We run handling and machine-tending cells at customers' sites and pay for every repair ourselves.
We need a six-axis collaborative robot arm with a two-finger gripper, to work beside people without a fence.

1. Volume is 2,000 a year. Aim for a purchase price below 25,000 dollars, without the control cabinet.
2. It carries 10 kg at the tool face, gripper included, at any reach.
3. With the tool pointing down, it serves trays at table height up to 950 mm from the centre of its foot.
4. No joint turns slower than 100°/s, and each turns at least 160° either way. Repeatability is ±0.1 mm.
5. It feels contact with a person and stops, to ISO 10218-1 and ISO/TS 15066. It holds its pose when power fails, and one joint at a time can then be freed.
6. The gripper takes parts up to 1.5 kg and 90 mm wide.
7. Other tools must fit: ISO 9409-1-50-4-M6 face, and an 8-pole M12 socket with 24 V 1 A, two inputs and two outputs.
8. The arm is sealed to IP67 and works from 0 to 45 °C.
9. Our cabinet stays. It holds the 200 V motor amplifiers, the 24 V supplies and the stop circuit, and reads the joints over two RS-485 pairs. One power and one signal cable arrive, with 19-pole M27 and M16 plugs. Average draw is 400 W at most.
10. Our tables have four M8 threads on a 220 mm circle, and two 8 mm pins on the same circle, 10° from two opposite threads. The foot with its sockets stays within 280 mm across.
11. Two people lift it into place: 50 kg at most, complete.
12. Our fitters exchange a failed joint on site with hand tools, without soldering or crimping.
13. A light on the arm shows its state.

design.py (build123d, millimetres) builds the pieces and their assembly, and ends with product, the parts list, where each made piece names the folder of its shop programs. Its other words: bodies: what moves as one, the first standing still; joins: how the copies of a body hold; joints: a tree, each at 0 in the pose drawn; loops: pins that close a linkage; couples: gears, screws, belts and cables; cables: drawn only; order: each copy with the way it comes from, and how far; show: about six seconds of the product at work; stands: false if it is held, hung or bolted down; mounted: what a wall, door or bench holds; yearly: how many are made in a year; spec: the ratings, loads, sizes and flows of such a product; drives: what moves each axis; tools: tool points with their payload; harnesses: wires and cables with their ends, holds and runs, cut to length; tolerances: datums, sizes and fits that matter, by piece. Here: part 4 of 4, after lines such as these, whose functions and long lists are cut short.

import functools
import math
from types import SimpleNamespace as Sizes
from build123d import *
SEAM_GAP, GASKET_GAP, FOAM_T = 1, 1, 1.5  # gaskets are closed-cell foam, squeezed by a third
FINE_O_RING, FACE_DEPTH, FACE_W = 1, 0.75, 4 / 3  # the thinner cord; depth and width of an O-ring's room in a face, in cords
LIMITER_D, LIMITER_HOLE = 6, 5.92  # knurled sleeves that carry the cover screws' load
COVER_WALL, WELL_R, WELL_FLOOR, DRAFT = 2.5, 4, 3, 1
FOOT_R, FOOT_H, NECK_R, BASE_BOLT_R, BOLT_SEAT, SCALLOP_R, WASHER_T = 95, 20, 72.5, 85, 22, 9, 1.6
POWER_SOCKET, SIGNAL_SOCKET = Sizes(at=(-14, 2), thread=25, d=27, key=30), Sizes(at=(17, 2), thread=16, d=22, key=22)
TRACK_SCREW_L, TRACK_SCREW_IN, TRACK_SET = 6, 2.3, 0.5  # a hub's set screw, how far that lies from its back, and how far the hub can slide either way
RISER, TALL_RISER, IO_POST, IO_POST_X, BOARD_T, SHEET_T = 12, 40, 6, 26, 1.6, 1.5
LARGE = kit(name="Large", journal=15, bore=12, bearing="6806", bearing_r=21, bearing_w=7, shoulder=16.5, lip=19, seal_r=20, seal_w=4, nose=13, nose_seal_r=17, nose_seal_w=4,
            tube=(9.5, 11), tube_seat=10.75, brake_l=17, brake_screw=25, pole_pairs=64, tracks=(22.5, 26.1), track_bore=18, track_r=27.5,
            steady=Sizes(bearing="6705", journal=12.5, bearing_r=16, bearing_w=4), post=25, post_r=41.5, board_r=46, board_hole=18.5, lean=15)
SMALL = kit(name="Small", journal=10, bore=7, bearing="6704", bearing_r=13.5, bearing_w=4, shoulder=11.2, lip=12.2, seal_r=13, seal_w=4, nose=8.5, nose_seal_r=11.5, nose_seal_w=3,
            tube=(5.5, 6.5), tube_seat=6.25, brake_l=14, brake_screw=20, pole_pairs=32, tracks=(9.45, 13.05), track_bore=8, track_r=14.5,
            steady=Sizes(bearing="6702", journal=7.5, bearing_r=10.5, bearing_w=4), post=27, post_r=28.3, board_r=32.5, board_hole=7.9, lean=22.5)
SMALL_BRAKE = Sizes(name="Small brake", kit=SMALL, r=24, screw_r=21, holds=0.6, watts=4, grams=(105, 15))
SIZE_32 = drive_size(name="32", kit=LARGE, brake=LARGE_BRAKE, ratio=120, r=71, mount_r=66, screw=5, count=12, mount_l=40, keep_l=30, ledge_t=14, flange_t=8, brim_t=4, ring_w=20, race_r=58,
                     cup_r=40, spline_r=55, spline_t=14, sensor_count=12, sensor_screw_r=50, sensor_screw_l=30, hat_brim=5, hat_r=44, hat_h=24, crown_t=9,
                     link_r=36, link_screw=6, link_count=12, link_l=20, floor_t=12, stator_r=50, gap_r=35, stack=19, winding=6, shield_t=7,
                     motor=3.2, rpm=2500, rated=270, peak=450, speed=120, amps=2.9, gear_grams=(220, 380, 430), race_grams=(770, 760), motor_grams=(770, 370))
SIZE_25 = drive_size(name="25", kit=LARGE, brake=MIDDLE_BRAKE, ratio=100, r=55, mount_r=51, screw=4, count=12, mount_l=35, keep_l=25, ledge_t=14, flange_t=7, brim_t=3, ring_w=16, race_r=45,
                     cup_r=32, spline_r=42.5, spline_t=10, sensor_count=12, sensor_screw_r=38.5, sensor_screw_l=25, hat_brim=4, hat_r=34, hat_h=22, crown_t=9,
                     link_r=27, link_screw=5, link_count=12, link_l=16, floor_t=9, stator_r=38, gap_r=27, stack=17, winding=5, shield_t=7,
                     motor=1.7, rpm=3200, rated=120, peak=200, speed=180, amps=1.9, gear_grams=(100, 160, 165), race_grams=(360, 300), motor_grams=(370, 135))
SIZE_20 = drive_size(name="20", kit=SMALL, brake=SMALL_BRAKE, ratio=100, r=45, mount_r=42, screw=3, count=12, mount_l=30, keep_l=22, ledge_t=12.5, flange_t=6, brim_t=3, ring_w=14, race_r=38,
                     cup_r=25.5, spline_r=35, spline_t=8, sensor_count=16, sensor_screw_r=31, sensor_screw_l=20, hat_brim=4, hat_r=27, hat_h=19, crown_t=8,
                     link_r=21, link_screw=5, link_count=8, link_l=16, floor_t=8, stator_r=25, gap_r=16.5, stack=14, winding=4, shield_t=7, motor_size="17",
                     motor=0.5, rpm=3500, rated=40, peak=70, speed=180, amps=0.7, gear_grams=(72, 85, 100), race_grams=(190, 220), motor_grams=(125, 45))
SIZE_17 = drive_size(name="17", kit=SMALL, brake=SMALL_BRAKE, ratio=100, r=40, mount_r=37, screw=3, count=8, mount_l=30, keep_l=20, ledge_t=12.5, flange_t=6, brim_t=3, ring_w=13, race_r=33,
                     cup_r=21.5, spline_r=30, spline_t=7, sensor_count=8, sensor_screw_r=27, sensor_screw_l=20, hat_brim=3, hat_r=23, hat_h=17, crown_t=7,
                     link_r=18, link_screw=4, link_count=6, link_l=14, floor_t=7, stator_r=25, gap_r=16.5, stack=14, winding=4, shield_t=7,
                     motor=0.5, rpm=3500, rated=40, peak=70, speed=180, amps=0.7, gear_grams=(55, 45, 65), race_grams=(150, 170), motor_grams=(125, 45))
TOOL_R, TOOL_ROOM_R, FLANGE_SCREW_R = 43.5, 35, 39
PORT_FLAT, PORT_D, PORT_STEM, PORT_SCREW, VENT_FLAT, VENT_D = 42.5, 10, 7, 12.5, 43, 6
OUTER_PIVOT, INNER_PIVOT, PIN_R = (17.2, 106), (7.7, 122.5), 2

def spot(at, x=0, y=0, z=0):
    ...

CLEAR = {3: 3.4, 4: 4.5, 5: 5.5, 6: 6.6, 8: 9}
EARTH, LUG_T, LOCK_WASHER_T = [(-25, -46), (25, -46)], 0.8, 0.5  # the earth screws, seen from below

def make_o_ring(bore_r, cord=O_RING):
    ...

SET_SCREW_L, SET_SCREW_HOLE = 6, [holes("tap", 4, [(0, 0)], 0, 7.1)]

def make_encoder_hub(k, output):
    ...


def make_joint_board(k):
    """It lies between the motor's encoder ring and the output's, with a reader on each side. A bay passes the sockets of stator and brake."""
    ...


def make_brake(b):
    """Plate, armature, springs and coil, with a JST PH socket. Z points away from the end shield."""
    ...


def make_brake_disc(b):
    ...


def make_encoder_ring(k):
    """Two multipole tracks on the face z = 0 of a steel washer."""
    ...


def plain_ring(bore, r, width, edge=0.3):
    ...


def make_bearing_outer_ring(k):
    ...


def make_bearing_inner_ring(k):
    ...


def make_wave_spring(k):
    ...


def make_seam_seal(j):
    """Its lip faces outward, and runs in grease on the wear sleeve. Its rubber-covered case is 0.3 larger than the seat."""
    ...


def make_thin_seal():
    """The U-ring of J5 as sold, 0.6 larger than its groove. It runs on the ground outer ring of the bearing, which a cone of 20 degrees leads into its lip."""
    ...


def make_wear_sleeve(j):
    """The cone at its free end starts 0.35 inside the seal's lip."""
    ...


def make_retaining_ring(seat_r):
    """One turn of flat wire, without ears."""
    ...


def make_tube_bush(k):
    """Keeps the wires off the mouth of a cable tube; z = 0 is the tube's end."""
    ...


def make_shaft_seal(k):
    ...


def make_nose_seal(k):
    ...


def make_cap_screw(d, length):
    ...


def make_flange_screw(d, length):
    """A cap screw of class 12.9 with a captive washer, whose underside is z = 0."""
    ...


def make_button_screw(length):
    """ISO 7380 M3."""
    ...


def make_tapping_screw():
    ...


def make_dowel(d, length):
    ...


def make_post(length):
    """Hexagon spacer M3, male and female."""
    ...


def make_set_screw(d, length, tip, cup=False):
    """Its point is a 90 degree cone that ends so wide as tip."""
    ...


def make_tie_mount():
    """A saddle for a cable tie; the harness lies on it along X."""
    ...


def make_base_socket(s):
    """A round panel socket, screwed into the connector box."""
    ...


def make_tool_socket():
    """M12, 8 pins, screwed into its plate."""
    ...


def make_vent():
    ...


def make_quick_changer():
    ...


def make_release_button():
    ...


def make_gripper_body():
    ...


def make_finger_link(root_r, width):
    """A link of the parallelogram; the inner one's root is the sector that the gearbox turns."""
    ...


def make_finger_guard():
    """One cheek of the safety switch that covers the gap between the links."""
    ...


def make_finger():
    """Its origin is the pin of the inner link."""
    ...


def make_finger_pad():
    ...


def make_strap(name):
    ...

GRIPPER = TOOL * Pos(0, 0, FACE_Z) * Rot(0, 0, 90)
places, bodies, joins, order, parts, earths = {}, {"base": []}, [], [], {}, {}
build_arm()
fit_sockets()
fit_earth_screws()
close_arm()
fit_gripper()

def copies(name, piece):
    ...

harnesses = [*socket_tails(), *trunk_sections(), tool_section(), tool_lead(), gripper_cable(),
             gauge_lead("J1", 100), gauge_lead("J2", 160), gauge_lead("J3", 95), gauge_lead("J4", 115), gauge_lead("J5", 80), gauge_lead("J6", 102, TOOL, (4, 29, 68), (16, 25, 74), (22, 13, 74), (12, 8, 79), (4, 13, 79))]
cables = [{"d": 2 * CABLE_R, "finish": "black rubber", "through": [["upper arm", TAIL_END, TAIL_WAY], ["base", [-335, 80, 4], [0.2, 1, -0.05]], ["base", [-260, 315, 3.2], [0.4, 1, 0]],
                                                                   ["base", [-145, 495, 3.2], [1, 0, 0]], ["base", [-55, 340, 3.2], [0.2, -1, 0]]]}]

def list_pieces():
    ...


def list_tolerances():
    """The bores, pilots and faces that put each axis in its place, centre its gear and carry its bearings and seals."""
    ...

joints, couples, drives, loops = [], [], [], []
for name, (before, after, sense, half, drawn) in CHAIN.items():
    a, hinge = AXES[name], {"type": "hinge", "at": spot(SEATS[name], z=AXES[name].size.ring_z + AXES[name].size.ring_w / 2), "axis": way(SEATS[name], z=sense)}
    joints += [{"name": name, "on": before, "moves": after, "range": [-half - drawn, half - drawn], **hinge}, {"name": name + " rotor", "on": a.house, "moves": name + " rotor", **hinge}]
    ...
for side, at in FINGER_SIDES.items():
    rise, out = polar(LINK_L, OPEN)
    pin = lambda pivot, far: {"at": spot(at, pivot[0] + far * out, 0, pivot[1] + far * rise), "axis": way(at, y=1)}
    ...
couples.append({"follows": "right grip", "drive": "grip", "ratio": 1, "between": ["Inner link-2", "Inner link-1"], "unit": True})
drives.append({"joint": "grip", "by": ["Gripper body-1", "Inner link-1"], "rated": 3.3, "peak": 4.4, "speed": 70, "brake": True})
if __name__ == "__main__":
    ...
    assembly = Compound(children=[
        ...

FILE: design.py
        *copies("Large output encoder ring", make_encoder_ring(LARGE)),  # Large output encoder ring
        *copies("Large tube bush", make_tube_bush(LARGE)),  # Large tube bush
        *copies("Retaining ring 30", make_retaining_ring(LARGE.journal)),  # Retaining ring 30
        *copies("Retaining ring 29", make_retaining_ring(LARGE.journal - 0.5)),  # Retaining ring 29
        *copies("Large shaft seal", make_shaft_seal(LARGE)),  # Large shaft seal
        *copies("Large nose seal", make_nose_seal(LARGE)),  # Large nose seal
        *copies("Large wave spring", make_wave_spring(LARGE)),  # Large wave spring
        *copies("Bearing 6705 outer ring", make_bearing_outer_ring(LARGE.steady)),  # Bearing 6705 outer ring
        *copies("Bearing 6705 inner ring", make_bearing_inner_ring(LARGE.steady)),  # Bearing 6705 inner ring
        *copies("Bearing 6806 outer ring", make_bearing_outer_ring(LARGE)),  # Bearing 6806 outer ring
        *copies("Bearing 6806 inner ring", make_bearing_inner_ring(LARGE)),  # Bearing 6806 inner ring
        *copies("Small encoder board", make_joint_board(SMALL)),  # Small encoder board
        *copies("Small brake", make_brake(SMALL_BRAKE)),  # Small brake
        *copies("Small brake disc", make_brake_disc(SMALL_BRAKE)),  # Small brake disc
        *copies("Small motor encoder hub", make_encoder_hub(SMALL, output=False)),  # Small motor encoder hub
        *copies("Small motor encoder ring", make_encoder_ring(SMALL)),  # Small motor encoder ring
        *copies("Small output encoder hub", make_encoder_hub(SMALL, output=True)),  # Small output encoder hub
        *copies("Small output encoder ring", make_encoder_ring(SMALL)),  # Small output encoder ring
        *copies("Small tube bush", make_tube_bush(SMALL)),  # Small tube bush
        *copies("Retaining ring 20", make_retaining_ring(SMALL.journal)),  # Retaining ring 20
        *copies("Retaining ring 19", make_retaining_ring(SMALL.journal - 0.5)),  # Retaining ring 19
        *copies("Small shaft seal", make_shaft_seal(SMALL)),  # Small shaft seal
        *copies("Small nose seal", make_nose_seal(SMALL)),  # Small nose seal
        *copies("Small wave spring", make_wave_spring(SMALL)),  # Small wave spring
        *copies("Bearing 6702 outer ring", make_bearing_outer_ring(SMALL.steady)),  # Bearing 6702 outer ring
        *copies("Bearing 6702 inner ring", make_bearing_inner_ring(SMALL.steady)),  # Bearing 6702 inner ring
        *copies("Bearing 6704 outer ring", make_bearing_outer_ring(SMALL)),  # Bearing 6704 outer ring
        *copies("Bearing 6704 inner ring", make_bearing_inner_ring(SMALL)),  # Bearing 6704 inner ring
        *copies("Seam seal 32", make_seam_seal(SIZE_32)),  # Seam seal 32
        *copies("Wear sleeve 32", make_wear_sleeve(SIZE_32)),  # Wear sleeve 32
        *copies("Seam seal 25", make_seam_seal(SIZE_25)),  # Seam seal 25
        *copies("Wear sleeve 25", make_wear_sleeve(SIZE_25)),  # Wear sleeve 25
        *copies("Seam seal 20", make_seam_seal(SIZE_20)),  # Seam seal 20
        *copies("Wear sleeve 20", make_wear_sleeve(SIZE_20)),  # Wear sleeve 20
        *copies("Seam seal 17", make_seam_seal(SIZE_17)),  # Seam seal 17
        *copies("Wear sleeve 17", make_wear_sleeve(SIZE_17)),  # Wear sleeve 17
        *copies("Wrist seal", make_thin_seal()),  # Wrist seal
        *copies("Tall post", make_post(TALL_RISER)),  # Tall post
        *copies("Wrist post", make_post(SMALL.post)),  # Wrist post
        *copies("Long post", make_post(LARGE.post)),  # Long post
        *copies("Middle post", make_post(RISER)),  # Middle post
        *copies("Short post", make_post(IO_POST)),  # Short post
        *copies("Cap screw M3x6, thread lock", make_cap_screw(3, 6)),  # Cap screw M3x6, thread lock
        *copies("Cap screw M3x8, thread lock", make_cap_screw(3, 8)),  # Cap screw M3x8, thread lock
        *copies("Cap screw M3x12, thread lock", make_cap_screw(3, 12)),  # Cap screw M3x12, thread lock
        *copies("Cap screw M3x20, thread lock", make_cap_screw(3, 20)),  # Cap screw M3x20, thread lock
        *copies("Cap screw M3x22, thread lock", make_cap_screw(3, 22)),  # Cap screw M3x22, thread lock
        *copies("Cap screw M3x25, thread lock", make_cap_screw(3, 25)),  # Cap screw M3x25, thread lock
        *copies("Cap screw M3x30, thread lock", make_cap_screw(3, 30)),  # Cap screw M3x30, thread lock
        *copies("Cap screw M4x25, thread lock", make_cap_screw(4, 25)),  # Cap screw M4x25, thread lock
        *copies("Cap screw M4x35, thread lock", make_cap_screw(4, 35)),  # Cap screw M4x35, thread lock
        *copies("Cap screw M5x30, thread lock", make_cap_screw(5, 30)),  # Cap screw M5x30, thread lock
        *copies("Cap screw M5x40, thread lock", make_cap_screw(5, 40)),  # Cap screw M5x40, thread lock
        *copies("Cap screw M6x12, thread lock", make_cap_screw(6, 12)),  # Cap screw M6x12, thread lock
        *copies("Flange screw M6x20, thread lock", make_flange_screw(6, 20)),  # Flange screw M6x20, thread lock
        *copies("Flange screw M5x16, thread lock", make_flange_screw(5, 16)),  # Flange screw M5x16, thread lock
        *copies("Flange screw M4x14, thread lock", make_flange_screw(4, 14)),  # Flange screw M4x14, thread lock
        *copies("Cover screw, nylon patch", make_cap_screw(4, 10)),  # Cover screw, nylon patch
        *copies("Base washer", plain_ring(4.2, 8, WASHER_T, 0)),  # Base washer
        *copies("Base bolt, thread lock", make_cap_screw(8, 35)),  # Base bolt, thread lock
        *copies("Earth screw", make_cap_screw(4, 8)),  # Earth screw
        *copies("Earth lock washer", plain_ring(2.15, 4, LOCK_WASHER_T, 0)),  # Earth lock washer
        *copies("Button screw M3x6, thread lock", make_button_screw(6)),  # Button screw M3x6, thread lock
        *copies("Stator set screw, thread lock", make_set_screw(4, SET_SCREW_L, 2, cup=True)),  # Stator set screw, thread lock
        *copies("Encoder set screw, thread lock", make_set_screw(3, TRACK_SCREW_L, 2.3)),  # Encoder set screw, thread lock
        *copies("Flange O-ring", make_o_ring(TOOL_ROOM_R)),  # Flange O-ring
        *copies("Forearm O-ring", make_o_ring(SIZE_17.r)),  # Forearm O-ring
        *copies("Power socket O-ring", make_o_ring(POWER_SOCKET.thread / 2)),  # Power socket O-ring
        *copies("Signal socket O-ring", make_o_ring(SIGNAL_SOCKET.thread / 2)),  # Signal socket O-ring
        *copies("Socket plate O-ring", make_o_ring(PORT_D / 2)),  # Socket plate O-ring
        *copies("Tool socket O-ring", make_o_ring(PORT_D / 2, FINE_O_RING)),  # Tool socket O-ring
        *copies("Vent O-ring", make_o_ring(VENT_D / 2, FINE_O_RING)),  # Vent O-ring
        *copies("Tie mount", make_tie_mount()),  # Tie mount
        *copies("Compression limiter", plain_ring(CLEAR[4] / 2, LIMITER_D / 2, WELL_FLOOR + GASKET_GAP, 0.1)),  # Compression limiter
        *copies("Tapping screw", make_tapping_screw()),  # Tapping screw
        *copies("Dowel 4x12", make_dowel(4, 12)),  # Dowel 4x12
        *copies("Dowel 6x12", make_dowel(6, 12)),  # Dowel 6x12
        *copies("Power socket", make_base_socket(POWER_SOCKET)),  # Power socket
        *copies("Signal socket", make_base_socket(SIGNAL_SOCKET)),  # Signal socket
        *copies("Tool socket", make_tool_socket()),  # Tool socket
        *copies("Vent", make_vent()),  # Vent
        *copies("Quick changer", make_quick_changer()),  # Quick changer
        *copies("Release button", make_release_button()),  # Release button
        *copies("Gripper body", make_gripper_body()),  # Gripper body
        *copies("Inner link", make_finger_link(INNER_PIVOT[0] - 0.2, 6)),  # Inner link
        *copies("Outer link", make_finger_link(4.5, 3)),  # Outer link
        *copies("Link guard", make_finger_guard()),  # Link guard
        *copies("Finger", make_finger()),  # Finger
        *copies("Finger pad", make_finger_pad()),  # Finger pad
        *copies("Lower arm strap", make_strap("Lower arm strap")),  # Lower arm strap
        *copies("Upper arm strap", make_strap("Upper arm strap")),  # Upper arm strap
        *copies("Rear forearm strap", make_strap("Rear forearm strap")),  # Rear forearm strap
        *copies("Front forearm strap", make_strap("Front forearm strap")),  # Front forearm strap
    ])

product = {
    "name": "CRX-10iA six-axis collaborative robot arm with gripper",
    "yearly": 2000,
    "pieces": list_pieces(),
    "tolerances": list_tolerances(),
    "bodies": bodies,
    "joins": joins,
    "joints": joints,
    "loops": loops,
    "couples": couples,
    "drives": drives,
    # The payload is the arm's, at its flange, and includes the gripper, which lifts 2 kg.
    "tools": [{"on": "Tool flange-1", "at": spot(GRIPPER), "payload_kg": 10}],
    "harnesses": harnesses,
    "cables": cables,
    "order": order,
    "show": [{"move": {"J2": 4, "J3": -1, "J5": 5, "grip": 15}, "seconds": 0.7},
             {"move": {"grip": -30}, "seconds": 0.7},
             {"move": {"J2": -14, "J3": 10, "J5": -24}, "seconds": 0.9},
             {"move": {"J1": 45, "J4": 35, "J5": 10, "J6": 40}, "seconds": 1.1},
             {"move": {"J1": 65, "J2": 18, "J3": 22, "J4": 0, "J5": -4, "J6": 65}, "seconds": 1.1},
             {"move": {"grip": 0}, "seconds": 0.5},
             {"move": {"J1": 0, "J2": 0, "J3": 0, "J5": 0, "J6": 0}, "seconds": 1.3}],
    "stands": False,
    "mounted": ["Mounting plate-1"],
    "spec": {"grams": 43000, "watts": 400, "ip": 67, "celsius": [0, 45], "mates": [["Tool flange-1", "PCD 50"]]},
}
